**Background**

Shops, canteens, waiting rooms and homes in hot regions often cool a whole room with one fan. A fan that swings only from side to side leaves corners without air. We want a mains wall fan, also usable on a ceiling, whose head sweeps its air round a full circle. It sells in the lower middle of the market, so cost matters a great deal. We expect to make 100,000 a year.

**Goals**

- 40 cm trade size.
- The airstream leans at least 15° off the mount's axis and goes round 4 to 8 times a minute at top speed.
- The user can stop the sweep and leave the head aimed. It also stays put with the power off.
- A head that is held or blocked gives way at no more than 25 N at the guard's rim.
- Off and three speeds, set from the wall.
- One fitter can hang it. The front guard and propeller come off for cleaning with one screwdriver.

**Constraints**

- 220 V, 50 Hz, at most 60 W; earthed; to IEC 60335-2-80.
- Indoors, dusty, up to 40 °C, hung at least 2.3 m above the floor.
- While sweeping, it stays within a 550 mm circle and 400 mm of the wall.
- At most 5.5 kg. The mount holds five times the fan's weight, and the head has a separate hold in case the mount fails.
- A 40 N push on the guard's rim leaves no damage.
- The 12 mm test finger must not enter the front guard.
- Spare propellers in the trade fit an 8 mm shaft with an M8 left-hand thread and a 3 mm cross pin.
- The wall control fits a BS 4662 box, with screws 60.3 mm apart.
- We run presses, wire forming, cold heading, welding, moulding, die casting, turning, gear cutting, coating and assembly. Motors, electrical parts, springs and fasteners can be bought.

# The design

**What the sweep asks of the mount**

The head must lean in every direction in turn without spinning, or its lead would wind up. I take a tilt of 18°, which leaves room over the 15° asked. The head, with motor and guards, comes to about 3.8 kg of a 5.3 kg fan. Five times the fan's weight is 260 N, so I size the mount for 265 N, acting down a wall or straight off a ceiling.

**Where the head pivots**

A joint behind the gearbox would be simple, but it puts the pivot about 109 mm further back. The guard would then sweep a 563 mm circle at 18°, and fill the 550 mm with nothing to spare at 15°. The weight would also add 37 N × 0.109 m = 4.0 N m, or 18 N at the rim, before the drive has any margin under its 25 N limit.

So the pivots go round the motor. A gimbal, a welded band of 4 × 20 mm S355, carries the motor on two side pivots and hangs in a U-bracket on two more. It lets the head lean every way and stops it spinning. The guard sweeps 496 mm, and its furthest point stands 349 mm from the wall.

**Turning the motor's tail in a circle**

If the motor's tail travels in a circle, the head draws a cone. A crank on the gearbox's output shaft does this, with its other end pivoted at the bracket's centre. Both crank axes must meet at the gimbal's centre, or the linkage binds. The crank is therefore bent by 18°, and its pivot lies 109 × sin 18° = 33.7 mm off the shaft.

A second motor would keep the orbit rate constant at every fan speed, but it adds a motor and its wiring. I take the drive from the fan shaft and accept a slower orbit at low speed.

**Getting from 1,250 rpm to under six**

A single worm stage for 8 orbits a minute needs 156 teeth. At module 0.6 that is a 94 mm wheel reaching 97 mm out beside the shaft, and the bracket's legs stand only 74 mm from the axis. Two reductions fit: a worm on a 50-tooth wheel, then 12 teeth on 54. A pair of equal bevels brings the drive back into line with the motor. The ratio is 50 × 54 / 12 = 225, or 5.6 orbits a minute.

The worm's lead angle is atan(0.6 / 6.9) = 4.97°, so friction above about 0.08 holds the head with the power off. Grease can come close to that.

The worm wheel is acetal against the steel worm. The compound gear is die-cast zinc, and the output bevel is glass-filled nylon moulded onto its shaft. Box and lid are flame-retardant glass-filled nylon, packed with grease.

**Giving way, and stopping the sweep**

The worm resists being driven backwards, so a blocked head needs a clutch after it. A spring of about 15 N presses two 5 mm balls from the pinion shaft into grooves in the worm wheel's bore. Greased, they let go at about 0.23 N m, which is 1.04 N m at the crank. Divided by 0.225 m × sin 18°, that is 15 N at the rim, or about 20 N with the gears' friction. This holds for a push along the sweep; a push in line with the crank cannot slip the clutch and goes into the gearbox.

The same balls stop the sweep. Pulling a knob 4.5 mm slides them out of the wheel into like grooves in the lid. The wheel idles and the head stays.

**Guards that part for cleaning**

At the front, 111 wires of 1.6 mm stand 12.4 mm apart at the rim and leave gaps of 10.8 mm. A gap of 12 mm would need 102; the rest covers scatter in the welding jig. At the rear, ribs alone would leave gaps of 160 mm, and the knob brings hands close to them, so the rear is closed too. Eight ribs of 3 × 7 mm flat wire stand on edge, with 13 wires of 1.6 mm between each two. The wires stand 12.3 mm apart at the rim and leave gaps of 10.7 mm. A ring 170 mm from the axis ties them where the gaps widen. Two round wires would touch only at a point, so the ring is flat wire, 4 × 3 mm, and the rear rim is rolled flat on its inside to seat the welds. If one rib takes the whole 40 N push, it sees 40 × 169.5 / 24.5 = 277 MPa at the centre plate's edge. That rules out S235, so the ribs are S355.

Separate rim clips would mean several loose pieces up a ladder. I use one split polypropylene band, drawn shut by an M3 screw, whose sloping hooks wedge both rims against its front lip. Backing the screw off 10 mm adds 10 / π = 3.2 mm to the diameter, more than the lip's 2.8 mm overlap. The guard then comes out to one side while clip and nut stay on the screw.

**Propeller**

The three blades and hub are one SAN moulding. The blades do not overlap, so two mould halves can part along their edges. The left-hand spinner tightens as the fan runs. At rest the blades pass about 13 mm from the rear ribs.

**Mount and cover**

The bracket is 4 × 32 mm S355, spot welded to a 3 mm hat-shaped plate. On a wall each leg takes half the load: 132.5 N × 119 mm / 85.3 mm³ = 185 MPa, against 355. Two of the plate's four anchor holes are keyholes, so one fitter can hang it on bolts set beforehand. Terminal block, capacitor, cord clamps and earth screw sit on the plate under a canopy of two like halves. Canopy and motor cover are flame-retardant ABS. A 2.5 mm wire rope runs from the motor to its own eye bolt.

**Making 100,000 a year**

- Strap and plate parts come from dies, with holes kept clear of bends.
- Guard wires are cut and bent in one plane, resistance welded and powder coated.
- Pivot screws and pinion shafts are cold headed.
- Plastic parts are moulded with draft on their longer walls, except the punched name plate; the gearbox's shaft bores are reamed.

Motor, capacitor, regulator, terminal block, cord clamps, clutch balls, dowels and standard fasteners are bought.

**Order of assembly**

1. Weld and coat the guards and the mount.
2. Fit output shaft and compound gear in the box, and screw the box over the worm.
3. Add wheel and clutch, grease, close the lid, connect the lead to the motor, then fit cover, knob and crank.
4. Pivot the motor in the gimbal and the gimbal in the bracket. Lock the crank's pivot, wire up and test.
5. On site, fix the rope and plate, connect the supply and close the canopy.
6. Fit rear guard, propeller, spinner, front guard and band.

**Check against the brief**

- **Size:** met; 400 mm propeller, 496 mm swept circle against 550, 349 mm from the wall against 400.
- **Tilt and orbit:** met; 18° against 15°, and 5.6 a minute at top speed against 4 to 8.
- **Power and speeds:** met for 50 W against 60, off and three speeds. Motor and plate are earthed; gimbal and front guard are still open, as told below.
- **Mass:** not shown yet; 5.3 kg against 5.5, of which the rear guard's wires make 104 × 3.2 g = 0.33 kg. The sum assumes 1.45 kg for the bought motor without its shaft, so the maker's figure has to be put in and the fan weighed.
- **Staying put:** the knob stops the sweep, but at 2.3 m it takes a step to reach, and the fan should be switched off first. That can be forgotten, so the rear guard is made to keep out the test finger too. Holding by the worm is close and is to be tested with fresh grease; if the head creeps, the worm needs a smaller lead angle.
- **Giving way at 25 N:** missed at the worst place, since a push in line with the crank does not slip the clutch. Along the sweep it is about 20 N when greased, and an estimated 30 to 35 N once the grease dries out. On a wall the head's weight can add an estimated 7 N to either, and 20 + 7 = 27 N misses too. The drive must give in every direction at no more than 25 N at the rim, including what the head's weight adds, with fresh or dried grease, yet hold that weight; this has to be worked out and tested, and it adds cost.
- **Five times the weight:** the bracket's legs hold by the sum above; gimbal, welds and anchored plate are to be tested. The bracket springs by an estimated 5 mm at that load.
- **40 N push:** the ribs hold, at 277 MPa against 355; guard welds, rear plate and gearbox are to be tested.
- **Test finger:** met at rest, with 10.8 mm in front and 10.7 mm at the rear against 12; to be tested with the wires pressed apart.
- **Separate hold:** the wire rope is fitted; the drop is to be tested.
- **Hanging and cleaning:** met, with keyholes, one band screw and a hand-turned spinner.
- **Shaft and wall box:** met; 8 mm shaft with M8 left-hand thread and 3 mm cross pin, and wall screws 60.3 mm apart.
- **IEC 60335-2-80, dust and 40 °C:** to be tested.
- **Cost:** not costed; parts, tools and labour have to be priced before release.

Some weak spots stay open. The blades' gap to the rear guard shrinks to an estimated 10 mm at full speed. The bracket's tips pass about 3 mm behind the rear guard's wires, so a dented wire can touch them; the legs must end closer to their pivots to widen that gap. The motor cover is held only at its back end, and whether it needs a second hold has to be tried. The head's weight lies ahead of the gimbal, which loads the clutch on a wall. There is no joint for aiming the whole cone. The gimbal and the front guard have no sure earth, though only the sheathed lead passes near the gimbal. Whether IEC 60335 asks for a bond on either has to be settled, and any bond drawn. The lead's sheath can chafe as the head goes round, so the lead must be held clear of gimbal and bracket all the way round. That is missed so far: where the lead is held, and how much slack it needs, have to be worked out and tried through whole orbits. Several large mouldings have shut-offs under 2°, which costs tool upkeep.

I have yet to put the changes to drive, lead and bracket into the model that follows, and its release waits for them and for the question of the earth.

design.py (build123d, millimetres) builds the pieces and their assembly, and ends with product, the parts list, where each made piece names the folder of its shop programs. Its other words: bodies: what moves as one, the first standing still; joins: how the copies of a body hold; joints: a tree, each at 0 in the pose drawn; holds_by: the pair that keeps a setting, or hand, or load; stops: copies that meet at the end of a range; loops: pins that close a linkage; couples: gears, screws, belts and cables; followers: pushed along until they touch; springs: their two ends; cables: drawn only; order: each copy with the way it comes from, and how far; show: about six seconds of the product at work; stands: false if it is held, hung or bolted down; mounted: what a wall, door or bench holds; in_place: wound, tied or threaded where it sits; carries: the load of its use; yearly: how many are made in a year; spec: the ratings, loads, sizes and flows of such a product; lead: screwed in along its way. Part 1 of 2:

FILE: design.py
"""Orbit fan, 40 cm, for wall or ceiling: a geared crank sweeps the gimballed head round a cone."""
from math import acos, atan2, cos, degrees, pi, radians, sin, sqrt, tan

from build123d import *


# The head's sizes: Z along the shaft, + with the air, 0 where the two rims meet.
WALL, DRAFT, LEAST_DRAFT, PLAY, REAMED_PLAY, CLOSE_PLAY = 2, 1, 0.6, 0.2, 0.1, 0.05  # mouldings
SLOPE, LEAST_SLOPE = tan(radians(DRAFT)), tan(radians(LEAST_DRAFT))
PILOT_D, TAPPING_HOLE, M3_HOLE, M4_HOLE = 2.1, 3.2, 3.4, 4.5
WASHER_T, LOCK_WASHER_T, TAG_T = 1.6, 0.5, 0.8

# Front guard
SET_DOWN = 0.04  # crossing wires sink into each other as they are welded
RIM_R, FRONT_RIM_T, FRONT_RIM_W = 223.5, 3, 3.5  # flat wire inside the band
WIRES, WIRE_D, WIRE_TURN = 111, 1.6, 90
WIRE_START, WIRE_KNEE, WIRE_BEND, WIRE_FALL, FRONT_Z = 40, 56, 38, 3.5, 54  # depth and dish
WIRE_R, FALL = RIM_R - FRONT_RIM_T - WIRE_D / 2 + SET_DOWN, tan(radians(WIRE_FALL))
WIRE_PATH = [(WIRE_START, FRONT_Z), (WIRE_KNEE, FRONT_Z), (WIRE_R, FRONT_Z - (WIRE_R - WIRE_KNEE) * FALL), (WIRE_R, 0)]
FRONT_RING_R, FRONT_RING_W, FRONT_RING_T = 184, 2.5, 1  # wire rolled flat, as a seat for the welds
FRONT_RING_Z = FRONT_Z - (FRONT_RING_R - WIRE_KNEE) * FALL - WIRE_D / 2 - FRONT_RING_T + SET_DOWN
FRONT_PLATE_D, FRONT_PLATE_T, FRONT_PLATE_BORE, BADGE_SCREW_R = 100, 1, 24, 22
BADGE_R, RIDGES, RIDGE_PITCH, RIDGE_RISE, DOME_R, DOME_H, BADGE_TURN = 56.5, 5, 3.7, 0.4, 35, 13, 39
BADGE_RIBS, NAME_D, NAME_T = 4, 34, 0.5

# Rear guard, rim band and clip. The orbit knob brings hands close, so wires between the ribs keep out the test finger.
REAR_RIM_D, REAR_RIM_SEAT = 4, 3.6  # round outside for the band's hooks, flat inside for the welds
REAR_RING_R, REAR_RING_W, REAR_RING_T = 172, 4, 3
RIBS, RIB_W, RIB_TURN = 8, 3, 19.5
RIB_H, RIB_START, RIB_BEND, RIB_END, REAR_Z = 7, 38, 40, -0.5, -48  # flat wire on edge; depth and dish
RIB_R, REAR_RING_Z = RIM_R - REAR_RIM_D - RIB_H / 2, REAR_Z - RIB_H / 2 - REAR_RING_T
RIB_PATH = [(RIB_START, REAR_Z), (RIB_R, REAR_Z), (RIB_R, RIB_END)]
BAY_WIRES, REAR_WIRE_START, REAR_WIRE_OUT = 13, 46, (RIB_H - WIRE_D) / 2 + SET_DOWN  # flush with the ribs' backs
REAR_WIRE_R, REAR_WIRE_Z = RIB_R + REAR_WIRE_OUT, REAR_Z - REAR_WIRE_OUT
REAR_WIRE_PATH = [(REAR_WIRE_START, REAR_WIRE_Z), (REAR_WIRE_R, REAR_WIRE_Z), (REAR_WIRE_R, RIB_END)]
REAR_PLATE_D, REAR_PLATE_T, REAR_VENT_D, REAR_VENT_R, GUARD_SCREW_PITCH = 104, 2.5, 14, 27, 45
BAND_T, BAND_LIP_R, BAND_BACK = 1.5, 220.7, -5.5
BAND_R, BAND_FRONT = RIM_R + BAND_T, FRONT_RIM_W + BAND_T
HOOKS, HOOK_L, HOOK_W, HOOK_WEDGE, END_HOOK_TURN = 6, 3, 10, 20, 3
FORK_TURN, FORK_R, FORK_W = RIB_TURN + 90, 211, 18
CLIP_TURN, CLIP_R, CLIP_W = 301, 231, 37
# The band is split under the clip, and a screw draws it shut. Y runs along that screw.
BAND_SCREW, BAND_GAP, EAR_T, EAR_HOLES, CLIP_WEB_Y = (226.5, -8.5), 6, 4, (3.2, 2.95), 10.5
EARS_Y = [CLIP_WEB_Y - EAR_T / 2, CLIP_WEB_Y - 1.5 * EAR_T - BAND_GAP]

# Propeller
BLADES, BLADE_TURN, SWEEP_R, ROOT_T, TIP_T = 3, 44, 200, 3.2, 2
BLADE_EDGE = [(31, 4), (36, 11), (43, 15.5), (55, 16), (70, 13.5), (100, 10), (133, 6), (162, 1.5), (176, 1), (184, 5), (190, 16), (196, 28), (199, 42), (200, 55),
              (197, 66), (190, 73), (174, 78.5), (148, 86), (118, 94.5), (90, 104), (66, 111.5), (30, 122)]  # radius, angle: leading root, tip, trailing root
BLADE_PITCH = [(0, -29, -31), (29, -19, -12), (58, -7, 10), (87, 6, 34), (116, 21, 60)]  # angle, Z at the hub, Z at the sweep
HUB_R, HUB_FRONT, HUB_BACK, HUB_WALL, HUB_BOSS_D, HUB_BOSS_END = 35, 29, -32, 2.4, 13.5, -30
BLEND_L, BLEND_H, HUB_RIB_T, HUB_RIB_TURN = 6.5, 2, 2.4, 24  # the roots blend into the hub, and a rib stands a little behind each leading edge
SHAFT_D, PIN_D, PIN_L, PIN_Z = 8, 3, 16, -27  # 8 mm fan shaft with M8 left-hand thread
SPINNER_R, SPINNER_H, FINGER_RIBS, SHAFT_THREAD = 19, 17, 12, 16

# Motor and cover
MOTOR_D, MOTOR_L, NOSE_D, SPIGOT_D, TRUNNION_D, TRUNNION_X = 84, 62, 24, 14, 15, 49
MOTOR_Z = REAR_Z - RIB_H / 2 - REAR_PLATE_T
MOTOR_BACK = MOTOR_Z - MOTOR_L
TAGS_Y, TAG_PITCH, TAGS_H, MOTOR_EARTH = -35, 7, 5, (-24, -28)
SAFETY_Z, ROPE_D, ROPE_EYE_T = -70, 2.5, 2
COVER_R, COVER_FRONT, COVER_CORNER, VENTS, VENT_R, LEAD_Z, LEAD_HOLE, LEAD_D = 47.5, -58, 12, 14, 26.5, -139, 12, 6

# Gearbox, packed with grease: X backward from the motor along its shaft, Z toward the lid. 50 x 54 / 12 = 225 turns an orbit.
PRESSURE_ANGLE, BACKLASH = 20, 0.07  # each wheel's teeth are this much thinner
WORM_M, WORM_PITCH_D, WORM_TURNS, WHEEL_TEETH, WHEEL_W = 0.6, 6.9, 10, 50, 6
SPUR_M, PINION_TEETH, SPUR_TEETH, SHIFT, SPUR_W, PINION_W = 0.7, 12, 54, 0.3, 5.5, 7
MITRE_M, MITRE_TEETH, MITRE_TOE, MITRE_HEEL, MITRE_R = 1.5, 18, 9, 14.5, 13.7
WHEEL_R = WORM_M * WHEEL_TEETH / 2
WHEEL_X, WHEEL_Y, WHEEL_LEAD = 21, WORM_PITCH_D / 2 + WHEEL_R, pi * WHEEL_TEETH * WORM_PITCH_D
APEX_X = WHEEL_X + sqrt((SPUR_M * (PINION_TEETH + SPUR_TEETH) / 2) ** 2 - WHEEL_Y**2)
BOX_FRONT, BOX_BACK, BOX_FLOOR, BOX_RIM, BOX_CORNER, BOX_WALL, SEAT_Z, SOCKET_Z, BOX_FOOT, LID_TOP = 4, 56, -22, 15, 4, 2.5, -21, -26.5, -28, 21
BOX_ROOM = [(BOX_FRONT, -21), (BOX_BACK, -21), (BOX_BACK, 19), (32, 35), (BOX_FRONT, 35)]
FLANGE = [(-20, -38.5), (11, -38.5), (31, -26), (39.4, 11), (39.5, BOX_RIM), (33, 28), (-27, 28), (-29, BOX_RIM)]
FLANGE_SCREWS = [(29, 22), (8, -33), (-16, 22), (-14, -33)]
GUSSETS, GUSSET_L = [(BOX_ROOM[0][1] - BOX_WALL / 2, 12), (BOX_ROOM[-1][1] + BOX_WALL / 2, 4)], 11  # Y and height
LUGS, LUG_D, LUG_H, BOSS_RIB, LEDGE_R, LEDGE_ARC = [(18, -25), (41.5, 33.5)], 7, 12, (47, 2.4), 10.5, (17, 174)
OUT_D, OUT_BOSS_D, OUT_BOSS_X, OUT_FLATS, CLIP_GROOVE_D, COVER_X, COVER_SCREW_Y = 10, 16, 73, 7, 8, 65, 13.5
AXLE_D, AXLE_Z, AXLE_TOP, NECK_D, GEAR_PIN_L, LEAD_IN = 6, -30, 25, 6.8, 40, 0.8
# Overload clutch: a spring of 15 N presses two balls out of the pinion shaft's collar into the wheel's grooves. Greased, they
# let go at 0.23 N m, some 20 N at the guard's rim. Pulling the knob lifts them into like grooves in the lid, which halts the orbit.
COLLAR_D, COLLAR_Z, HALT, BALL_D, BALL_R, BALL_Z, GROOVES, GROOVE_FLANK = 16, -4, 4.5, 5, 6.1, 6.5, 8, 40
WHEEL_HUB_D, WHEEL_TOP = 21, 8.5
SPRING_D, SPRING_WIRE, SPRING_COILS, SPRING_L, SPRING_FREE = 4.8, 0.7, 6, 8.5, 11
KNOB_D, KNOB_STEM_D, KNOB_HOLE, KNOB_Z, KNOB_GRIP, KNOB_TOP, KNOB_THREAD = 20, 11, 14, LID_TOP + 0.5, 53.5, 56, 7

# Gimbal, crank and mount: Z along the cone's axis, 0 at the gimbal's centre, where both crank axes meet.
TILT, GIMBAL_Z, CRANK_REACH = 18, -94, 109
STRAP_T, STRAP_BEND, GIMBAL_W, GIMBAL_Y, GIMBAL_CORNER, CRANK_W, BRACKET_W = 4, 8, 20, 65, 40, 22, 32
PIVOT_D, PIVOT_FLATS, PIVOT_HEAD_H, PIVOT_THREAD, PIVOT_HOLE = 8, 13, 4.5, 12, 6.2
BUSH_HOLE, BUSH_TIGHT, BUSH_FLANGE_D, BUSH_FLANGE, END_PLAY = 11, 0.1, 15, 5, 0.4
STAND_OFF = END_PLAY + BUSH_FLANGE
SHOULDER = STAND_OFF + STRAP_T + WASHER_T + END_PLAY
CRANK_FLOAT = END_PLAY + WASHER_T / 2  # the crank's pivot has no washer and floats, so the gimbal takes the weight
GIMBAL_X, LEG_Y = TRUNNION_X + STAND_OFF, GIMBAL_Y + STRAP_T + STAND_OFF
CRANK_X, CRANK_LEG = CRANK_REACH + MOTOR_BACK - GIMBAL_Z, CRANK_REACH * tan(radians(TILT / 2))
OUT_START, OUT_END, GROOVE_X, GROOVE_W = APEX_X + MITRE_TOE, CRANK_X + STRAP_T - 0.3, OUT_BOSS_X + PLAY, 1.05
WEB_Z = -CRANK_REACH - SHOULDER + CRANK_FLOAT
HAT_T, HAT_BEND, HAT_H, HAT_W, CROWN_X, FOOT_X, FOOT_CORNER = 3, 5, 34, 92, 24, 71.5, 12
TAB_X, TAB_W, TAB_TOP, TAB_CORNER, CANOPY_SCREW_Z = 81, 16, -7, 1.5, -14  # the canopy's screws go in from the side
ANCHOR_X, ANCHOR_Y, ANCHOR_HOLE, KEYHOLE_D, KEYHOLE_L, SAFETY_ANCHOR, NUT_HOLE = 57.5, 31, 9, 19, 15, (-45, 98), 20
BLOCK_X, BLOCK_Y, POLES, POLE_PITCH, BLOCK_W, BLOCK_H = -49, -3, 4, 10, 17, 13.5
CLAMP_X, CLAMP_Y, CLAMP_PITCH, CLAMP_H, CLAMP_BITE, SIDE_SCREW = -38.5, 39, 12, 9, 1, (-18, -14)
CANOPY_R, CANOPY_CORNER, CANOPY_SEAT = 85, 6, TAB_X + 2.5
REGULATOR_W, REGULATOR_H, REGULATOR_PITCH = 86, 28, 60.3  # plate and screw centres to BS 4662
REGULATOR_AT = (-55, -140)  # it is fitted within reach, on a cable as long as the room needs

HEAD = Pos(0, 0, BAND_R) * Rot(90, 0, 0)
BOX = HEAD * Pos(0, 0, MOTOR_BACK) * Rot(0, 90, 0)
GIMBAL = HEAD * Pos(0, 0, GIMBAL_Z)
MOUNT = GIMBAL * Rot(0, TILT, 0)
HAT = MOUNT * Pos(0, 0, WEB_Z - STRAP_T)
FOOT = HAT * Pos(0, 0, HAT_T - HAT_H)
BAND = HEAD * Rot(0, 0, CLIP_TURN)
REGULATOR = HAT * Pos(*REGULATOR_AT, -HAT_H)
UP = (Align.CENTER, Align.CENTER, Align.MIN)
DOWN = (Align.CENTER, Align.CENTER, Align.MAX)


def polar(r, angle):
    return r * cos(radians(angle)), r * sin(radians(angle))


def corners(x, y):
    return [(i * x / 2, j * y / 2) for i in (1, -1) for j in (1, -1)]


BADGE_SCREWS = [polar(BADGE_SCREW_R, BADGE_TURN + 120 * k) for k in range(3)]
GUARD_SCREWS = corners(GUARD_SCREW_PITCH, GUARD_SCREW_PITCH)
MOTOR_BACK_SCREWS = [*[(z, y) for y, z in FLANGE_SCREWS], MOTOR_EARTH]
SIDE_BOSSES = [(1, GIMBAL_Z), (-1, GIMBAL_Z), (-1, SAFETY_Z)]
FRONT_PLATE_HOLES = {FRONT_PLATE_BORE: [(0, 0)], TAPPING_HOLE: BADGE_SCREWS}
REAR_PLATE_HOLES = {NOSE_D + 0.5: [(0, 0)], M4_HOLE: GUARD_SCREWS, REAR_VENT_D: [polar(REAR_VENT_R, 90 * k) for k in range(4)]}
BLOCK_SCREWS = [(BLOCK_X + side * POLE_PITCH, BLOCK_Y) for side in (1, -1)]
CLAMP_SCREWS = [(CLAMP_X + x, y) for x, y in corners(CLAMP_PITCH, 2 * CLAMP_Y)]


def turned(*profile):
    """A solid of revolution about Z, from its (radius, Z) corners."""
    with BuildPart() as p:
        with BuildSketch(Plane.XZ):
            Polygon(*profile, align=None)
        revolve(axis=Axis.Z)
    return p.part


def post(d, root, tip, slope=SLOPE):
    """A drafted round along Z, d across at its tip."""
    return turned((0, root), (d / 2 + abs(tip - root) * slope, root), (d / 2, tip), (0, tip))


def spoke(section, path, bend):
    with BuildPart() as p:
        with BuildLine(Plane.XZ):
            FilletPolyline(*path, radius=bend)
        with BuildSketch(Plane.YZ.offset(path[0][0])), Locations((0, path[0][1])):
            add(section)
        sweep()
    return p.part


def disc(d, thickness, holes):
    with BuildPart() as p:
        with BuildSketch():
            Circle(d / 2)
            for hole, places in holes.items():
                with Locations(*places):
                    Circle(hole / 2, mode=Mode.SUBTRACT)
        extrude(amount=thickness)
    return p.part


def gear_outline(teeth, module, shift=0, mitre_at=0):
    """Involute teeth, the first along +X. With mitre_at: a mitre gear's section that far from its apex."""
    spread, alpha = sqrt(2) if mitre_at else 1, radians(PRESSURE_ANGLE)
    pitch, flank = spread * teeth * module / 2, []
    for height in (-1.25, 0, 1):
        r = pitch + (shift + height) * module
        roll = acos(min(pitch * cos(alpha) / r, 1))
        half = (module * (pi / 2 + 2 * shift * tan(alpha)) - BACKLASH) / (2 * pitch) + tan(alpha) - alpha - tan(roll) + roll
        flank.append((mitre_at * r / (2 * pitch - r) if mitre_at else r, degrees(half) * spread))
    left, right = ([polar(r, side * a) for r, a in flank] for side in (1, -1))
    with BuildLine() as tooth:
        ThreePointArc(*right)
        Line(right[2], left[2])
        ThreePointArc(*left)
        Line(left[0], polar(flank[0][0], 360 / teeth - flank[0][1]))
    return Face(Wire([edge.rotate(Axis.Z, 360 * k / teeth) for k in range(teeth) for edge in tooth.edges()]))


def mitre_teeth():
    with BuildPart() as p:
        for depth in (MITRE_TOE, MITRE_HEEL):
            with BuildSketch(Plane.XY.offset(-depth)):
                add(gear_outline(MITRE_TEETH, MITRE_M, mitre_at=depth))
        loft(ruled=True)
        Cylinder(MITRE_R, 4 * MITRE_HEEL, mode=Mode.INTERSECT)
    return p.part


def make_front_wire():
    return spoke(Circle(WIRE_D / 2), WIRE_PATH, WIRE_BEND)


def make_front_ring():
    return disc(2 * FRONT_RING_R, FRONT_RING_T, {2 * (FRONT_RING_R - FRONT_RING_W): [(0, 0)]})


def make_front_rim():
    return disc(2 * RIM_R, FRONT_RIM_W, {2 * (RIM_R - FRONT_RIM_T): [(0, 0)]})


def make_front_plate():
    return disc(FRONT_PLATE_D, FRONT_PLATE_T, FRONT_PLATE_HOLES)


def make_rear_rib():
    return spoke(Rectangle(RIB_W, RIB_H), RIB_PATH, RIB_BEND)


def make_rear_wire():
    return spoke(Circle(WIRE_D / 2), REAR_WIRE_PATH, RIB_BEND + REAR_WIRE_OUT)


def make_rear_ring():
    return disc(2 * REAR_RING_R, REAR_RING_T, {2 * (REAR_RING_R - REAR_RING_W): [(0, 0)]})


def make_rear_rim():
    half, seat = REAR_RIM_D / 2, REAR_RIM_SEAT / 2
    r = RIM_R - half
    with BuildPart() as p:
        with BuildSketch(Plane.XZ):
            with BuildLine():
                Polyline((r, half), (r - half, seat), (r - half, -seat), (r, -half))
                ThreePointArc((r, -half), (r + half, 0), (r, half))
            make_face()
        revolve(axis=Axis.Z)
    return p.part


def make_rear_plate():
    return disc(REAR_PLATE_D, REAR_PLATE_T, REAR_PLATE_HOLES)


def make_name_plate():
    return disc(NAME_D, NAME_T, {})


def make_badge():
    valleys = [(BADGE_R - k * RIDGE_PITCH, 2.5 + k * RIDGE_RISE) for k in range(RIDGES + 1)]
    recess, seat = NAME_D / 2 + PLAY, DOME_H - NAME_T
    with BuildPart() as rib:
        with BuildSketch(Plane.YZ.offset(DOME_R - 1.5)) as s:
            with Locations((0, 4.7)):
                Trapezoid(5.5, 3.2, 80)
            fillet(s.vertices().group_by(Axis.Y)[-1], 1.5)
            with Locations((0, 6.6)):
                Circle(0.7, mode=Mode.SUBTRACT)
        extrude(amount=BADGE_R - DOME_R + 0.5, dir=(RIDGE_PITCH, 0, -RIDGE_RISE))
    with BuildPart() as p:
        with BuildSketch(Plane.XZ):
            with BuildLine():
                for outer, inner in zip(valleys, valleys[1:]):
                    SagittaArc(inner, outer, 1)
                Polyline(valleys[-1], (DOME_R + 2, 3.2), (DOME_R + 0.5, 3.2), (DOME_R, 6))
                SagittaArc((recess, DOME_H), (DOME_R, 6), 1)
                Polyline((recess, DOME_H), (recess, seat), (0, seat), (0, seat - WALL), (recess, seat - WALL))
                SagittaArc((recess, seat - WALL), (DOME_R - WALL, 4.8), 0.9)
                Polyline((DOME_R - WALL, 4.8), (DOME_R - 1.3, 1.4), (DOME_R + 2.5, 1.4), (DOME_R + 4.5, 2.7), (BADGE_R - WALL, 0.9),
                         (BADGE_R - WALL, 0), (BADGE_R, 0), valleys[0])
            make_face()
        revolve(axis=Axis.Z)
        with PolarLocations(0, BADGE_RIBS, BADGE_TURN):
            add(rib.part)
        with Locations(*BADGE_SCREWS):  # screw bosses
            add(post(6, seat - WALL, -WIRE_D))
            add(post(PILOT_D, -WIRE_D, 9), mode=Mode.SUBTRACT)
    return p.part


def hook_places():
    return PolarLocations(0, HOOKS, END_HOOK_TURN, 360 - 2 * END_HOOK_TURN, endpoint=True)


def band_windows():
    # The front lip is notched for the steel that forms each hook
    with BuildPart() as p:
        with BuildSketch(Plane.XY.offset(BAND_BACK + 1)), hook_places(), Locations((RIM_R - HOOK_L, 0)):
            Rectangle(2 * HOOK_L + PLAY, HOOK_W + 1)
        extrude(amount=BAND_FRONT - BAND_BACK, taper=-LEAST_DRAFT)
    return p.part

def make_rim_band():
    """A split band round both rims. As its screw draws it shut, the sloping hooks wedge the rims against its front lip."""
    wedge, (x, z) = radians(HOOK_WEDGE), BAND_SCREW
    root = REAR_RIM_D / 2 * (tan(wedge) - 1 / cos(wedge) - 1)
    with BuildPart() as hook:
        with BuildSketch(Plane.XZ):
            Polygon((RIM_R + 0.5, BAND_BACK), (RIM_R + 0.5, root + 0.5 * tan(wedge)), (RIM_R - HOOK_L, root - HOOK_L * tan(wedge)),
                    (RIM_R - HOOK_L, BAND_BACK), align=None)
        extrude(amount=HOOK_W / 2, both=True)
    with BuildPart() as fork:  # astride a wire and a rib, so that neither guard can turn
        with BuildSketch(Plane.XY.offset(FRONT_RIM_W)) as prong:
            Polygon((BAND_LIP_R + 1, 0.6), (BAND_LIP_R + 1, FORK_W / 2), (FORK_R, 6), (FORK_R, 4), align=None)
            fillet(prong.vertices().group_by(Axis.X)[0], 0.8)
        extrude(amount=BAND_T)
        with BuildSketch(Plane.XY.offset(FRONT_RIM_W)), Locations((RIB_R, 3.5)):
            SlotOverall(6, BAND_T, rotation=-15)
        extrude(amount=-FRONT_RIM_W - REAR_RIM_D, taper=DRAFT)
        mirror(about=Plane.XZ)
    with BuildPart() as ear:
        with BuildSketch(Plane.XZ):
            Polygon((RIM_R, z - 3), (x + 2.8, z - 3), (x + 2.9, BAND_BACK), (BAND_R - 0.5, FRONT_RIM_W), (RIM_R + 0.5, FRONT_RIM_W), (RIM_R + 0.5, BAND_BACK),
                    (RIM_R - 0.1, BAND_BACK), align=None)
        extrude(amount=EAR_T / 2, both=True)
    with BuildPart() as p:
        with BuildSketch(Plane.XZ) as s:
            Polygon((BAND_R, BAND_BACK), (BAND_R - 0.1, BAND_FRONT), (BAND_LIP_R, BAND_FRONT), (BAND_LIP_R, FRONT_RIM_W), (RIM_R, FRONT_RIM_W),
                    (RIM_R + 0.1, BAND_BACK), align=None)
            fillet(s.vertices().group_by(Axis.Y)[-1].sort_by(Axis.X)[-1], BAND_T)
        revolve(axis=Axis.Z)
        add(band_windows(), mode=Mode.SUBTRACT)
        with hook_places():
            add(hook.part)
        add(fork.part, rotation=(0, 0, FORK_TURN - CLIP_TURN))
        with Locations(*[(0, y) for y in EARS_Y]):
            add(ear.part)
        with Locations((RIM_R, sum(EARS_Y) / 2)):
            Box(20, BAND_GAP, 30, mode=Mode.SUBTRACT)
        for y, d in zip(EARS_Y, EAR_HOLES):  # the nut's ear is tight on the thread, which locks the screw
            with Locations((x, y, z)):
                Cylinder(d / 2, EAR_T, rotation=(90, 0, 0), mode=Mode.SUBTRACT)
    return p.part

def make_guard_clip():
    """Bridges the band's joint and keeps the square nut from turning. The band's screw passes through its web and clamps it."""
    floor, web = BAND_SCREW[1] - 3.4, Plane.XZ.offset(-CLIP_WEB_Y)
    inside = [(RIM_R, floor), (CLIP_R - BAND_T, floor), (CLIP_R - BAND_T, -4), (BAND_R + 0.5, BAND_FRONT), (BAND_LIP_R + 0.5, BAND_FRONT)]
    with BuildPart() as p:
        with BuildSketch(web):
            with BuildLine():
                FilletPolyline(*inside, radius=0.4)
                offset(amount=BAND_T, side=Side.RIGHT)
            make_face()
        extrude(amount=CLIP_W, both=True, taper=LEAST_DRAFT)
        with BuildSketch(web):
            Polygon((RIM_R, floor - 0.5), (CLIP_R - 1, floor - 0.5), (CLIP_R - 1, -4), (BAND_R + 0.5, BAND_FRONT + 0.5), (BAND_R + 0.2, BAND_BACK - PLAY),
                    (RIM_R, BAND_BACK - PLAY), align=None)
            with Locations(BAND_SCREW):
                Circle(EAR_HOLES[0] / 2, mode=Mode.SUBTRACT)
        extrude(amount=-BAND_T)
        with BuildSketch() as plan:
            half = [(BAND_LIP_R - 1, CLIP_W / 2), (BAND_R, CLIP_W / 2), (CLIP_R + 1, CLIP_WEB_Y + 1.5)]
            Polygon(*[(x, -y) for x, y in half], *half[::-1], align=None)
            fillet(plan.vertices().group_by(Axis.X)[1], 2)
        extrude(amount=20, both=True, mode=Mode.INTERSECT)
    return p.part


def blade_ramp(floor=None):
    """The twisted sheet that a blade is cut from; with floor, all that lies between its middle and that level."""
    inner, reach = HUB_R - (8 if floor else 1.5), SWEEP_R + 5
    with BuildPart() as p:
        for angle, at_hub, at_sweep in BLADE_PITCH:
            z0, z1, z2 = (at_hub + (at_sweep - at_hub) * (r - HUB_R) / (SWEEP_R - HUB_R) for r in (inner, inner + BLEND_L, reach))
            with BuildSketch(Plane.XZ.rotated((0, 0, angle))):
                if floor:
                    Polygon((inner, floor), (reach, floor), (reach, z2), (inner, z0), align=None)
                else:
                    with BuildLine():
                        skins = [Line((reach, z2 + side * TIP_T / 2), (inner + BLEND_L, z1 + side * ROOT_T / 2)) for side in (1, -1)]
                        blends = [TangentArc(skin @ 1, (inner, z0 + side * (ROOT_T / 2 + BLEND_H)), tangent=skin % 1) for skin, side in zip(skins, (1, -1))]
                        Line(skins[0] @ 0, skins[1] @ 0)
                        Line(blends[0] @ 1, blends[1] @ 1)
                    make_face()
        loft()
    return p.part


def blade():
    with BuildPart() as p:
        add(blade_ramp())
        with BuildSketch():
            with BuildLine():
                edge = Spline(*[polar(r, a) for r, a in BLADE_EDGE])
                Polyline(edge @ 1, (0, 0), edge @ 0)
            make_face()
        extrude(amount=80, both=True, mode=Mode.INTERSECT)
    return p.part


def make_propeller():
    roof = HUB_FRONT - HUB_WALL
    lean = (HUB_FRONT - HUB_BACK) * LEAST_SLOPE
    with BuildPart() as pad:  # behind a blade the hub's draft runs the other way
        with BuildSketch(Plane.XZ.rotated((0, 0, BLADE_EDGE[1][1]))):
            Polygon((HUB_R - 4, HUB_BACK), (HUB_R + PLAY, HUB_BACK), (HUB_R + PLAY + lean, HUB_FRONT), (HUB_R - 4, HUB_FRONT), align=None)
        revolve(axis=Axis.Z, revolution_arc=110)
        add(blade_ramp(HUB_BACK - 5), mode=Mode.INTERSECT)
    with BuildPart() as p:
        add(turned((0, HUB_BACK), (HUB_R, HUB_BACK), (HUB_R - lean, HUB_FRONT), (0, HUB_FRONT)))
        fillet(p.edges().sort_by(Axis.Z)[-1], 3)
        for k in range(BLADES):
            with Locations(Rot(0, 0, 360 * k / BLADES)):
                add(pad.part)
                add(blade())
        add(post(2 * (HUB_R - HUB_WALL - lean), HUB_BACK, roof), mode=Mode.SUBTRACT)
        add(post(HUB_BOSS_D, roof, HUB_BOSS_END, LEAST_SLOPE))
        with BuildSketch(Plane.XY.offset(roof)), PolarLocations((HUB_R + 4) / 2, 2 * BLADES, HUB_RIB_TURN):
            Rectangle(HUB_R - 5.5, HUB_RIB_T)
        extrude(amount=PIN_Z - roof, taper=LEAST_DRAFT)
        Hole((SHAFT_D + CLOSE_PLAY) / 2)
        with BuildSketch(Plane.YZ), Locations((0, PIN_Z - PIN_D)):  # drive slot for the cross pin
            SlotOverall(3 * PIN_D, PIN_D + PLAY, rotation=90)
        extrude(amount=PIN_L / 2, both=True, mode=Mode.SUBTRACT)
    return p.part


def make_spinner():
    roof = SPINNER_H - WALL
    with BuildPart() as p:
        Cone(SPINNER_R, SPINNER_R - 2, SPINNER_H, align=UP)
        fillet(p.edges().sort_by(Axis.Z)[-1], 3)
        with PolarLocations(SPINNER_R - 1.2, FINGER_RIBS):
            Cone(2, 1.4, SPINNER_H - 4, align=UP)
        Cone(SPINNER_R - WALL, SPINNER_R - WALL - 2, roof, align=UP, mode=Mode.SUBTRACT)
        add(post(HUB_BOSS_D - 0.5, roof, 0))
        Hole(SHAFT_D / 2)  # M8 left-hand
    return p.part


def cover_body(inset):
    with BuildPart() as p:
        with BuildSketch(Plane.XY.offset(COVER_FRONT)):
            Circle(COVER_R - inset)
        extrude(amount=MOTOR_BACK - COVER_X - WALL + inset - COVER_FRONT, taper=DRAFT)
        fillet(p.edges().sort_by(Axis.Z)[0], COVER_CORNER - inset)
    return p.part


def make_motor_cover():
    half, end = TRUNNION_D / 2 + 0.5, GIMBAL_Z - TRUNNION_D / 2 - 1
    with BuildPart() as p:
        add(cover_body(0))
        add(cover_body(WALL), mode=Mode.SUBTRACT)
        with BuildSketch(Plane.XY.offset(MOTOR_BACK - COVER_X)):
            Circle(OUT_BOSS_D / 2 + 1)
            with GridLocations(0, 2 * COVER_SCREW_Y, 1, 2):
                Circle(TAPPING_HOLE / 2)
            with PolarLocations(VENT_R, VENTS):
                SlotOverall(13, 4)
        extrude(amount=-WALL, mode=Mode.SUBTRACT)
        with BuildSketch(Plane.YZ) as slot:  # passes over the trunnions
            Polygon((-half, end), (half, end), (half + 1, COVER_FRONT), (-half - 1, COVER_FRONT), align=None)
            fillet(slot.vertices().group_by(Axis.Y)[0], TRUNNION_D / 2)
        extrude(amount=COVER_R, both=True, mode=Mode.SUBTRACT)
        with BuildSketch(Plane.YZ), Locations((0, LEAD_Z)):
            Circle(LEAD_HOLE / 2)
        extrude(amount=-COVER_R, mode=Mode.SUBTRACT)
        with BuildSketch(Plane.YZ), Locations((WHEEL_Y, MOTOR_BACK - WHEEL_X)):
            Circle(KNOB_HOLE / 2)
        extrude(amount=COVER_R, mode=Mode.SUBTRACT)
    return p.part


def box_outline(grown):
    with BuildSketch() as s:
        Polygon(*BOX_ROOM, align=None)
        fillet(s.vertices(), BOX_CORNER)
        if grown:
            offset(amount=grown)
    return s.sketch


def box_body(grown):
    with BuildPart() as p:
        with BuildSketch(Plane.XY.offset(BOX_RIM)):
            add(box_outline(grown))
        extrude(amount=BOX_FLOOR - grown - BOX_RIM, taper=DRAFT)
        fillet(p.edges().group_by(Axis.Z)[0], 1 + grown)
    return p.part


def make_gearbox():
    with BuildPart() as p:
        with BuildSketch(Plane.YZ) as flange:
            Polygon(*FLANGE, align=None)
            fillet([v for v in flange.vertices() if v.Y != BOX_RIM], 5)
        extrude(amount=BOX_FRONT - 0.1)
        for side in (1, -1):
            split(bisect_by=Plane((BOX_FRONT - 0.1, 0, BOX_RIM), z_dir=(-1, 0, -side * LEAST_SLOPE)))
        add(box_body(BOX_WALL))
        for y, height in GUSSETS:  # lead the side walls' pull into the flange
            with Locations(Pos(BOX_FRONT - 1, y, BOX_RIM) * Rot(90, 0, 0)):
                Wedge(GUSSET_L, height, WALL + PLAY, 0, PLAY, 1, WALL, align=(Align.MIN, Align.MIN, Align.CENTER))
        with Locations(*LUGS):
            add(post(LUG_D, BOX_RIM, BOX_RIM - LUG_H))
            add(post(PILOT_D, BOX_RIM, BOX_RIM - LUG_H), mode=Mode.SUBTRACT)
        for angle in (36, -36):  # ribs brace the output boss
            with BuildSketch(Plane.YZ.offset(BOX_BACK)):
                Rectangle(*BOSS_RIB, rotation=angle)
            extrude(amount=COVER_X - BOX_BACK - 0.5, taper=DRAFT)
        with Locations(Plane.YZ):
            add(post(OUT_BOSS_D, BOX_BACK - 1, OUT_BOSS_X))
            with GridLocations(2 * COVER_SCREW_Y, 0, 2, 1):
                add(post(6, BOX_BACK - 1, COVER_X))
                add(post(PILOT_D, COVER_X, BOX_BACK + 0.8), mode=Mode.SUBTRACT)
            with Locations(*FLANGE_SCREWS):
                Cylinder(M4_HOLE / 2, BOX_FRONT, align=UP, mode=Mode.SUBTRACT)
            Cylinder((OUT_D + REAMED_PLAY) / 2, OUT_BOSS_X, align=UP, mode=Mode.SUBTRACT)
            Cylinder(SPIGOT_D / 2, WHEEL_X, align=UP, mode=Mode.SUBTRACT)
        add(box_body(0), mode=Mode.SUBTRACT)
        with Locations((WHEEL_X, WHEEL_Y), (APEX_X, 0)):
            add(post(AXLE_D + 2 * WALL, SEAT_Z, BOX_FOOT))
        with Locations((WHEEL_X, WHEEL_Y)):
            Hole(AXLE_D / 2)
        with Locations((APEX_X, 0, SEAT_Z)):  # the lid shuts the gear pin in
            Hole((AXLE_D + PLAY / 2) / 2, SEAT_Z - SOCKET_Z)
        with BuildSketch(Plane.XY.offset(BOX_FLOOR)):  # the wheel lies on this ledge
            with BuildLine(mode=Mode.PRIVATE) as ledge:
                CenterArc((WHEEL_X, WHEEL_Y), LEDGE_R, *LEDGE_ARC)
            SlotArc(ledge.edge(), WALL)
        extrude(amount=-WHEEL_W / 2 - CLOSE_PLAY - BOX_FLOOR, taper=LEAST_DRAFT)
    return p.part


def ball_grooves():
    flank = radians(GROOVE_FLANK)
    apex, floor, mouth = BALL_R + BALL_D / 2 / cos(flank), BALL_R + BALL_D / 2 + PLAY, COLLAR_D / 2 - 0.5
    with BuildSketch() as s, PolarLocations(0, GROOVES):
        Polygon(*[(r, side * (apex - r) / tan(flank)) for r, side in ((mouth, -1), (floor, -1), (floor, 1), (mouth, 1))], align=None)
    return s.sketch


def make_gearbox_lid():
    mouth = WHEEL_TOP + PLAY
    with BuildPart() as p:
        with BuildSketch(Plane.XY.offset(BOX_RIM)):
            add(box_outline(BOX_WALL))
            with Locations(*LUGS):
                Circle(LUG_D / 2)
                Circle(TAPPING_HOLE / 2, mode=Mode.SUBTRACT)
        extrude(amount=WALL)
        split(bisect_by=Plane.YZ.offset(BOX_FRONT))  # clears the flange and its gussets
        with Locations(*[(BOX_FRONT - 0.5, y, BOX_RIM) for y, _ in GUSSETS]):
            Box(2 * GUSSET_L, BOX_WALL + PLAY, WALL, align=UP, mode=Mode.SUBTRACT)
        with BuildSketch(Plane.XY.offset(BOX_RIM)):  # lip: locates the lid and keeps the grease in
            add(box_outline(-CLOSE_PLAY))
            add(box_outline(-1.3), mode=Mode.SUBTRACT)
        extrude(amount=-WALL)
        with Locations((WHEEL_X, WHEEL_Y)):
            add(post(WHEEL_HUB_D, BOX_RIM, mouth))  # keeps the wheel down
            add(post(COLLAR_D + PLAY / 2, mouth, BOX_RIM, LEAST_SLOPE), mode=Mode.SUBTRACT)
            add(post(AXLE_D + 2 * WALL, BOX_RIM, LID_TOP))
            Hole(AXLE_D / 2)
        with BuildSketch(Plane.XY.offset(mouth)), Locations((WHEEL_X, WHEEL_Y)):  # these hold the head when the knob is out
            add(ball_grooves(), rotation=180 / GROOVES)
        extrude(amount=BALL_Z + HALT + BALL_D / 2 - mouth, mode=Mode.SUBTRACT)
        with Locations((APEX_X, 0)):
            add(post(AXLE_D + 2 * WALL, BOX_RIM, PLAY))
            add(post(AXLE_D + PLAY / 2, PLAY, SOCKET_Z + GEAR_PIN_L + 2 * PLAY), mode=Mode.SUBTRACT)
            add(post(AXLE_D, PLAY, PLAY + 1, 1), mode=Mode.SUBTRACT)  # lead-in
    return p.part


def make_worm_wheel():
    """Its teeth lean at the worm's lead angle. It is loose on the pinion shaft's collar, and drives it by the balls."""
    with BuildPart() as p:
        for z in (-WHEEL_W / 2, WHEEL_W / 2):
            with BuildSketch(Plane.XY.offset(z)):
                add(gear_outline(WHEEL_TEETH, WORM_M), rotation=360 * z / WHEEL_LEAD)
        loft(ruled=True)
        add(post(2 * (WHEEL_R - 2.7), WHEEL_W / 2, 2.5 - WHEEL_W / 2), mode=Mode.SUBTRACT)
        add(post(WHEEL_HUB_D, -WHEEL_W / 2, WHEEL_TOP))
        Hole(COLLAR_D / 2)
        with BuildSketch(Plane.XY.offset(WHEEL_TOP)):
            add(ball_grooves())
        extrude(amount=BALL_Z - BALL_D / 2 - WHEEL_TOP, mode=Mode.SUBTRACT)
    return p.part


def pinion_profile(neck_d):
    r, collar, top = (AXLE_D - CLOSE_PLAY) / 2, (COLLAR_D - REAMED_PLAY) / 2, BOX_RIM - HALT
    return [(0, AXLE_Z), (r - LEAD_IN, AXLE_Z), (r, AXLE_Z + LEAD_IN), (r, SEAT_Z), (neck_d / 2, SEAT_Z), (neck_d / 2, COLLAR_Z), (collar - 0.5, COLLAR_Z),
            (collar, COLLAR_Z + 0.5), (collar, top - 0.5), (collar - 0.5, top), (r, top), (r, AXLE_TOP - LEAD_IN), (r - LEAD_IN, AXLE_TOP), (0, AXLE_TOP)]


def make_pinion_shaft():
    with BuildPart() as p:
        add(turned(*pinion_profile(NECK_D)))
        with BuildSketch(Plane.XY.offset(SEAT_Z)):
            add(gear_outline(PINION_TEETH, SPUR_M, SHIFT))
        extrude(amount=PINION_W)
        with Locations(Pos(0, 0, BALL_Z) * Rot(0, 90, 0)):
            Hole((BALL_D + REAMED_PLAY) / 2)
        with Locations((0, 0, AXLE_TOP)):
            CounterBoreHole(2.5 / 2, 1.5, KNOB_THREAD, KNOB_THREAD + 2)  # M3
    return p.part


def make_orbit_knob():
    with BuildPart() as p:
        add(post(KNOB_D, KNOB_GRIP, KNOB_TOP))
        fillet(p.edges().sort_by(Axis.Z)[-1], 1.5)
        add(post(KNOB_STEM_D, KNOB_GRIP, KNOB_Z, LEAST_SLOPE))
        add(post(AXLE_D, KNOB_Z, AXLE_TOP), mode=Mode.SUBTRACT)
        add(post(7.5, KNOB_TOP, AXLE_TOP + WALL, LEAST_SLOPE), mode=Mode.SUBTRACT)
        Hole(M3_HOLE / 2)
    return p.part


def make_clutch_spring():
    return disc(SPRING_D, SPRING_L, {SPRING_D - 2 * SPRING_WIRE: [(0, 0)]})


def make_compound_gear():
    back, hub, rim = -MITRE_HEEL - SPUR_W, AXLE_D / 2 + WALL, SPUR_M * SPUR_TEETH / 2 - 3
    with BuildPart() as p:
        add(mitre_teeth())
        with BuildSketch(Plane.XY.offset(-MITRE_HEEL)):
            add(gear_outline(SPUR_TEETH, SPUR_M, -SHIFT))
        extrude(amount=-SPUR_W, taper=LEAST_DRAFT)
        add(turned((hub, back), (rim, back), (rim - 0.2, -MITRE_HEEL - WALL), (rim - 2.5, -MITRE_HEEL - WALL), (hub + 2, -MITRE_TOE - WALL),
                   (hub + 0.3, -MITRE_TOE - WALL)), mode=Mode.SUBTRACT)
        add(post(2 * hub, -MITRE_TOE, 0))
        with Locations((0, 0, back)):
            Cylinder(hub, back - SEAT_Z - PLAY, align=DOWN)
        Hole((AXLE_D + REAMED_PLAY) / 2)
    return p.part


def make_output_bevel():
    back, hub = -MITRE_HEEL - WALL, OUT_D / 2 + 2.5
    with BuildPart() as p:
        add(mitre_teeth())
        with Locations((0, 0, back)):
            Cylinder(MITRE_R, WALL, align=UP)
            Cylinder(hub, BOX_BACK - 3 * PLAY - APEX_X + back, align=DOWN)
        add(turned((hub, back), (MITRE_R - WALL, back), (hub + 1.3, -MITRE_TOE - 3.5), (hub + 0.1, -MITRE_TOE - 3.5)), mode=Mode.SUBTRACT)
        Hole(OUT_D / 2)
    return p.part


def make_output_shaft():
    """Z is the gearbox's X. Knurled under the bevel; grooved for a DIN 6799 clip; tapped M4."""
    with BuildPart() as p:
        with Locations((0, 0, OUT_START)):
            Cylinder(OUT_D / 2, OUT_END - OUT_START, align=UP)
        with BuildSketch(Plane.XY.offset(GROOVE_X)):
            Circle(OUT_D)
            Circle(CLIP_GROOVE_D / 2, mode=Mode.SUBTRACT)
        extrude(amount=GROOVE_W, mode=Mode.SUBTRACT)
        with BuildSketch(Plane.XY.offset(CRANK_X)):
            Circle(OUT_D)
            Rectangle(3 * OUT_D, OUT_FLATS, mode=Mode.SUBTRACT)
        extrude(amount=STRAP_T, mode=Mode.SUBTRACT)
        with Locations((0, 0, OUT_END)):
            CounterBoreHole(3.3 / 2, 2, 9, 11)
    return p.part


def make_crank():
    reach = CRANK_LEG + CRANK_W / 2
    knee = Pos(-CRANK_LEG, 0, 0) * Rot(0, TILT, 0)
    with BuildPart() as p:
        with BuildSketch(Plane.XZ):
            with BuildLine():
                FilletPolyline((CRANK_W / 2, 0), (-CRANK_LEG, 0), Vector(-CRANK_LEG, 0) + polar(reach, 180 - TILT), radius=STRAP_BEND)
                offset(amount=STRAP_T, side=Side.LEFT)
            make_face()
        extrude(amount=CRANK_W / 2, both=True)
        fillet([e for e in p.edges() if abs(e.length - STRAP_T) < 1e-3], CRANK_W / 2 - 1)
        with BuildSketch():
            Circle((OUT_D + PLAY / 2) / 2)
            Rectangle(2 * OUT_D, OUT_FLATS + PLAY / 2, mode=Mode.INTERSECT)
        extrude(amount=-STRAP_T, mode=Mode.SUBTRACT)
        with Locations(knee * Pos(-CRANK_LEG, 0, 0)):
            Hole(BUSH_HOLE / 2)
    return p.part

def make_gimbal():
    with BuildPart() as p:
        with BuildSketch():
            RectangleRounded(2 * (GIMBAL_X + STRAP_T), 2 * (GIMBAL_Y + STRAP_T), GIMBAL_CORNER + STRAP_T)
            RectangleRounded(2 * GIMBAL_X, 2 * GIMBAL_Y, GIMBAL_CORNER, mode=Mode.SUBTRACT)
        extrude(amount=GIMBAL_W / 2, both=True)
        with Locations(Plane.YZ):
            Hole(BUSH_HOLE / 2)
        with Locations(Plane.XZ):
            Hole(PIVOT_HOLE / 2)
    return p.part


def make_bracket():
    with BuildPart() as p:
        with BuildSketch(Plane.YZ):
            with BuildLine():
                FilletPolyline((-LEG_Y, BRACKET_W / 2), (-LEG_Y, WEB_Z), (LEG_Y, WEB_Z), (LEG_Y, BRACKET_W / 2), radius=STRAP_BEND)
                offset(amount=STRAP_T, side=Side.RIGHT)
            make_face()
        extrude(amount=BRACKET_W / 2, both=True)
        fillet(p.edges().filter_by(Axis.Y).group_by(Axis.Z)[-1], BRACKET_W / 2 - 1)
        with Locations(Plane.XZ):
            Hole(BUSH_HOLE / 2)
        Hole(PIVOT_HOLE / 2)
    return p.part

def make_ceiling_plate():
    """It hangs by its keyholes on two bolts set beforehand, while the other two go in."""
    side, tab, crown, foot = CROWN_X - HAT_T / 2, TAB_X - HAT_T / 2, -HAT_T / 2, HAT_T / 2 - HAT_H
    half = [(side, crown), (side, foot), (tab, foot), (tab, TAB_TOP)]
    with BuildPart() as p:
        with BuildLine(Plane.XZ):
            FilletPolyline(*[(-x, z) for x, z in half[::-1]], *half, radius=HAT_BEND + HAT_T / 2)
        with BuildSketch(Plane.XY.offset(TAB_TOP)), Locations((-tab, 0)):
            Rectangle(HAT_T, HAT_W)
        sweep()
        with BuildSketch() as plan:
            RectangleRounded(2 * FOOT_X, HAT_W, FOOT_CORNER)
            Rectangle(2 * TAB_X + 2, TAB_W)
            fillet([v for v in plan.vertices() if abs(v.Y) < TAB_W and abs(v.X) < TAB_X], TAB_CORNER)
        extrude(amount=-HAT_H, mode=Mode.INTERSECT)
        fillet(p.edges().filter_by(Axis.X).filter_by_position(Axis.Z, TAB_TOP - 0.1, TAB_TOP + 0.1), TAB_CORNER)
        with BuildSketch():
            Circle(NUT_HOLE / 2)
            with GridLocations(2 * ANCHOR_X, 0, 2, 1):
                with Locations((0, -ANCHOR_Y)):
                    Circle(ANCHOR_HOLE / 2)
                with Locations((0, ANCHOR_Y - KEYHOLE_L)):
                    Circle(KEYHOLE_D / 2)
                with Locations((0, ANCHOR_Y - KEYHOLE_L / 2)):
                    SlotCenterToCenter(KEYHOLE_L, ANCHOR_HOLE, rotation=90)
            with Locations(*BLOCK_SCREWS, *CLAMP_SCREWS):
                Circle(1.5)  # M3
        extrude(amount=-HAT_H, mode=Mode.SUBTRACT)
        with Locations(*[(side * tab, 0, CANOPY_SCREW_Z) for side in (1, -1)], (CROWN_X, *SIDE_SCREW)):  # M3, for canopy and capacitor
            Cylinder(1.5, 3 * HAT_T, rotation=(0, 90, 0), mode=Mode.SUBTRACT)
        with Locations((-CROWN_X, *SIDE_SCREW)):  # earth
            Cylinder(M4_HOLE / 2, 3 * HAT_T, rotation=(0, 90, 0), mode=Mode.SUBTRACT)
    return p.part


def canopy_body(inset):
    with BuildPart() as p:
        with BuildSketch(Plane.XY.offset(-HAT_H)):
            Circle(CANOPY_R - inset)
        extrude(amount=HAT_H + WALL - inset, taper=2 * DRAFT)
        fillet(p.edges().sort_by(Axis.Z)[-1], CANOPY_CORNER - inset)
        split(bisect_by=Plane((0.1, 0, -HAT_H), z_dir=(1, 0, -LEAST_SLOPE)))
    return p.part


def canopy_slot():
    with BuildPart() as p, Locations((0, 0, -PLAY)):
        Box(BRACKET_W + 1, 2 * LEG_Y, 2 * WALL, align=UP)
    return p.part


def make_canopy_half():
    with BuildPart() as p:
        add(canopy_body(0))
        add(canopy_body(WALL), mode=Mode.SUBTRACT)
        with BuildSketch(Plane.XY.offset(-PLAY - WALL)), Locations((BRACKET_W / 2 - 2.5, 0)), GridLocations(0, HAT_W + 22, 1, 2):
            Rectangle(10, 14)  # tongues, behind the bracket
        extrude(amount=WALL + PLAY)
        with BuildSketch(Plane.XY.offset(-1)), Locations((TAB_X + 0.95, 0)):  # pad, on the plate's tab
            Rectangle(WALL, 10)
        extrude(amount=CANOPY_SCREW_Z - 4, taper=LEAST_DRAFT)
        add(canopy_slot(), mode=Mode.SUBTRACT)
        with Locations(Pos(CANOPY_R, 0, CANOPY_SCREW_Z) * Rot(0, 90, 0)):
            CounterBoreHole(M3_HOLE / 2 + PLAY, 4, CANOPY_R - CANOPY_SEAT, 10)
        with BuildSketch(Plane.XZ) as notch:  # for the motor's lead
            with Locations((-CLAMP_X, -HAT_H)):
                Trapezoid(2 * LEAD_D, 2 * LEAD_D, 85, align=(Align.CENTER, Align.MIN))
            fillet(notch.vertices().group_by(Axis.Y)[-1], LEAD_D / 2)
        extrude(amount=-CANOPY_R, mode=Mode.SUBTRACT)
    return p.part


def make_pivot_screw():
    with BuildPart() as p:
        Cylinder(3, PIVOT_THREAD, align=DOWN)  # M6
        Cylinder(PIVOT_D / 2, SHOULDER, align=UP)
        with BuildSketch(Plane.XY.offset(SHOULDER)):  # a spanner reaches it from the side
            RegularPolygon(PIVOT_FLATS / 2, 6, major_radius=False)
        extrude(amount=PIVOT_HEAD_H)
    return p.part


def make_pivot_bush():
    """Pressed into its strap, which takes up half of the bore's play."""
    with BuildPart() as p:
        add(post(BUSH_HOLE + 1, BUSH_FLANGE, 0))
        chamfer(p.edges().sort_by(Axis.Z)[0], LEAD_IN)
        with Locations((0, 0, BUSH_FLANGE)):
            Cylinder(BUSH_FLANGE_D / 2, 1.5, align=DOWN)
            Cylinder((BUSH_HOLE + BUSH_TIGHT) / 2, STRAP_T, align=UP)
        Hole((PIVOT_D + PLAY) / 2)
        chamfer(p.edges().group_by(Axis.Z)[-1], LEAD_IN / 2)
        add(post(PIVOT_D + PLAY, 0, BUSH_FLANGE - WALL), mode=Mode.SUBTRACT)  # draft, outside the bearing's length
    return p.part


# Bought parts, to their outer sizes


def make_motor():
    with BuildPart() as p:
        with Locations((0, 0, MOTOR_Z)):
            Cylinder(MOTOR_D / 2, MOTOR_L, align=DOWN)
            fillet(p.edges().filter_by(GeomType.CIRCLE), 1.5)
            Cylinder(NOSE_D / 2, 8, align=UP)
            with Locations(*GUARD_SCREWS):
                Hole(2, 10)
        with Locations((0, 0, MOTOR_BACK)):
            Cylinder((SPIGOT_D - CLOSE_PLAY) / 2, 3, align=DOWN)
            with Locations((0, TAGS_Y)):  # terminals: neutral, main winding and auxiliary winding
                Box(3 * TAG_PITCH, 6, TAGS_H, align=DOWN)
            with Locations(*MOTOR_BACK_SCREWS):
                Hole(2, 10)
        with Locations(*[Pos(side * TRUNNION_X, 0, z) * Rot(0, side * 90, 0) for side, z in SIDE_BOSSES]):
            Cylinder(TRUNNION_D / 2, 10, align=DOWN)
            Hole(3, PIVOT_THREAD + 3)
        Hole(SHAFT_D / 2 + 0.03)
    return p.part


def make_motor_shaft():
    lead, depth, flare = pi * WORM_M, 1.25 * WORM_M, tan(radians(PRESSURE_ANGLE))
    r, half = WORM_PITCH_D / 2, lead / 4 + BACKLASH / 2
    tail = MOTOR_BACK - WHEEL_X - WORM_TURNS / 2 * lead
    with BuildPart() as groove:
        with BuildLine():
            Helix(lead, lead, r)
        with BuildSketch(Plane.XZ):
            Polygon((r - depth, depth * flare - half), (r + depth, -depth * flare - half), (r + depth, depth * flare + half), (r - depth, half - depth * flare), align=None)
        sweep(is_frenet=True)
    with BuildPart() as p:
        with Locations((0, 0, tail + lead)):
            Cylinder(SHAFT_D / 2, HUB_FRONT + SHAFT_THREAD - tail - lead, align=UP)
        for k in range(WORM_TURNS):
            with Locations(Pos(0, 0, tail + k * lead) * Rot(0, 0, 90)):
                add(groove.part, mode=Mode.SUBTRACT)
        with Locations(Pos(0, 0, PIN_Z) * Rot(0, 0, BLADE_TURN) * Rot(0, 90, 0)):
            Hole((PIN_D - 0.02) / 2)
    return p.part


def make_capacitor():
    with BuildPart() as p:
        with BuildSketch():
            SlotOverall(14, 8, rotation=90)
            Circle(2, mode=Mode.SUBTRACT)
        extrude(amount=WALL)
        with Locations((0, 23)):
            Box(22, 36, 12, align=UP)
    return p.part


def make_terminal_block():
    with BuildPart() as p:
        Box(POLES * POLE_PITCH - 2, BLOCK_W, BLOCK_H, align=UP)
        with GridLocations(POLE_PITCH, 0, POLES - 1, 1):
            Hole(1.7)
        with Locations((0, 0, BLOCK_H)), GridLocations(POLE_PITCH, 10, POLES, 2):
            Hole(2, 4)
        with Locations(*[Pos(0, side * BLOCK_W / 2, 5) * Rot(90, 0, 0) for side in (1, -1)]), GridLocations(POLE_PITCH, 0, POLES, 1):
            Hole(1.6, 3)
    return p.part


def make_cord_clamp():
    with BuildPart() as p:
        with BuildSketch():
            SlotCenterToCenter(CLAMP_PITCH, 7)
        extrude(amount=CLAMP_H)
        with BuildSketch(Plane.XZ):
            RectangleRounded(LEAD_D + 0.5, 2 * (LEAD_D - CLAMP_BITE), LEAD_D / 2)
        extrude(amount=5, both=True, mode=Mode.SUBTRACT)
        with GridLocations(CLAMP_PITCH, 0, 2, 1):
            Hole(M3_HOLE / 2)
    return p.part


def make_strain_relief():
    bore, neck = LEAD_D / 2 - 0.1, LEAD_HOLE / 2 - 0.05
    return turned((bore, 4), (neck + 1.5, 4), (neck + 1.5, 0), (neck, 0), (neck, -2.8), (neck + 0.6, -2.8), (neck - 0.6, -7), (bore, -7))


def make_regulator():
    with BuildPart() as p:
        with BuildSketch():
            RectangleRounded(REGULATOR_W, REGULATOR_W, 6)
        extrude(amount=REGULATOR_H)
        fillet(p.edges().group_by(Axis.Z)[-1], 3)
        with Locations((0, 0, REGULATOR_H)):
            Hole(3.05, 10)
        with GridLocations(REGULATOR_PITCH, 0, 2, 1):
            Hole(2)
    return p.part


def make_regulator_knob():
    with BuildPart() as p:
        add(turned((0, -10), (3, -10), (3, 0.5), (17, 0.5), (16, 6), (0, 6)))
        with BuildSketch(Plane.XY.offset(6)):
            SlotOverall(30, 7)
        extrude(amount=9)
    return p.part


def make_screw(d, length, head_d, head_h):
    with BuildPart() as p:
        Cylinder(head_d / 2, head_h, align=UP)
        fillet(p.edges().sort_by(Axis.Z)[-1], head_h / 2)
        Cylinder(d / 2, length, align=DOWN)
        with Locations((0, 0, head_h)), PolarLocations(0, 2, angular_range=180):
            Box(d, d / 5, head_h, mode=Mode.SUBTRACT)
    return p.part


def make_anchor_bolt():
    with BuildPart() as p:
        with BuildSketch():
            RegularPolygon(5, 6, major_radius=False)
        extrude(amount=4)
        Cylinder(3, 30, align=DOWN)
    return p.part


def make_eye_bolt():
    with BuildPart() as p:
        Cylinder(3, 13, align=DOWN)
        Cylinder(10, 6, align=UP)
        with Locations(Pos(0, 0, 18.5) * Rot(90, 0, 0)):
            Torus(14, 4)
    return p.part


def make_lock_nut(d, flats, hexagon, height):
    with BuildPart() as p:
        with BuildSketch():
            RegularPolygon(flats / 2, 6, major_radius=False)
        extrude(amount=hexagon)
        Cylinder(flats / 2 - 0.4, height, align=UP)
        Hole(d / 2)
    return p.part


def make_square_nut():
    with BuildPart() as p:
        Box(5.5, 5.5, 1.8, align=UP)
        Hole(1.5)
    return p.part


def make_washer(bore, d, thickness=LOCK_WASHER_T):
    return disc(d, thickness, {bore: [(0, 0)]})  # waves and serrations lie flat


def make_e_clip(groove, d, thickness):
    with BuildPart() as p:
        add(disc(d, thickness, {groove: [(0, 0)]}))
        with Locations((d / 2, 0)):
            Box(d, 0.85 * groove, 3 * thickness, mode=Mode.SUBTRACT)
    return p.part


def make_eye(screw, thickness):
    """A crimped ring end; its barrel's mouth is three screw diameters along +X."""
    with BuildPart() as p:
        with BuildSketch():
            Circle(screw)
            Rectangle(2 * screw, screw, align=(Align.MIN, Align.CENTER))
            Circle(screw / 2 + PLAY, mode=Mode.SUBTRACT)
        extrude(amount=thickness)
        with BuildSketch(Plane.YZ.offset(3 * screw)), Locations((0, screw / 2)):
            Circle(screw / 2 - 0.1)
        extrude(amount=-1.5 * screw)
    return p.part
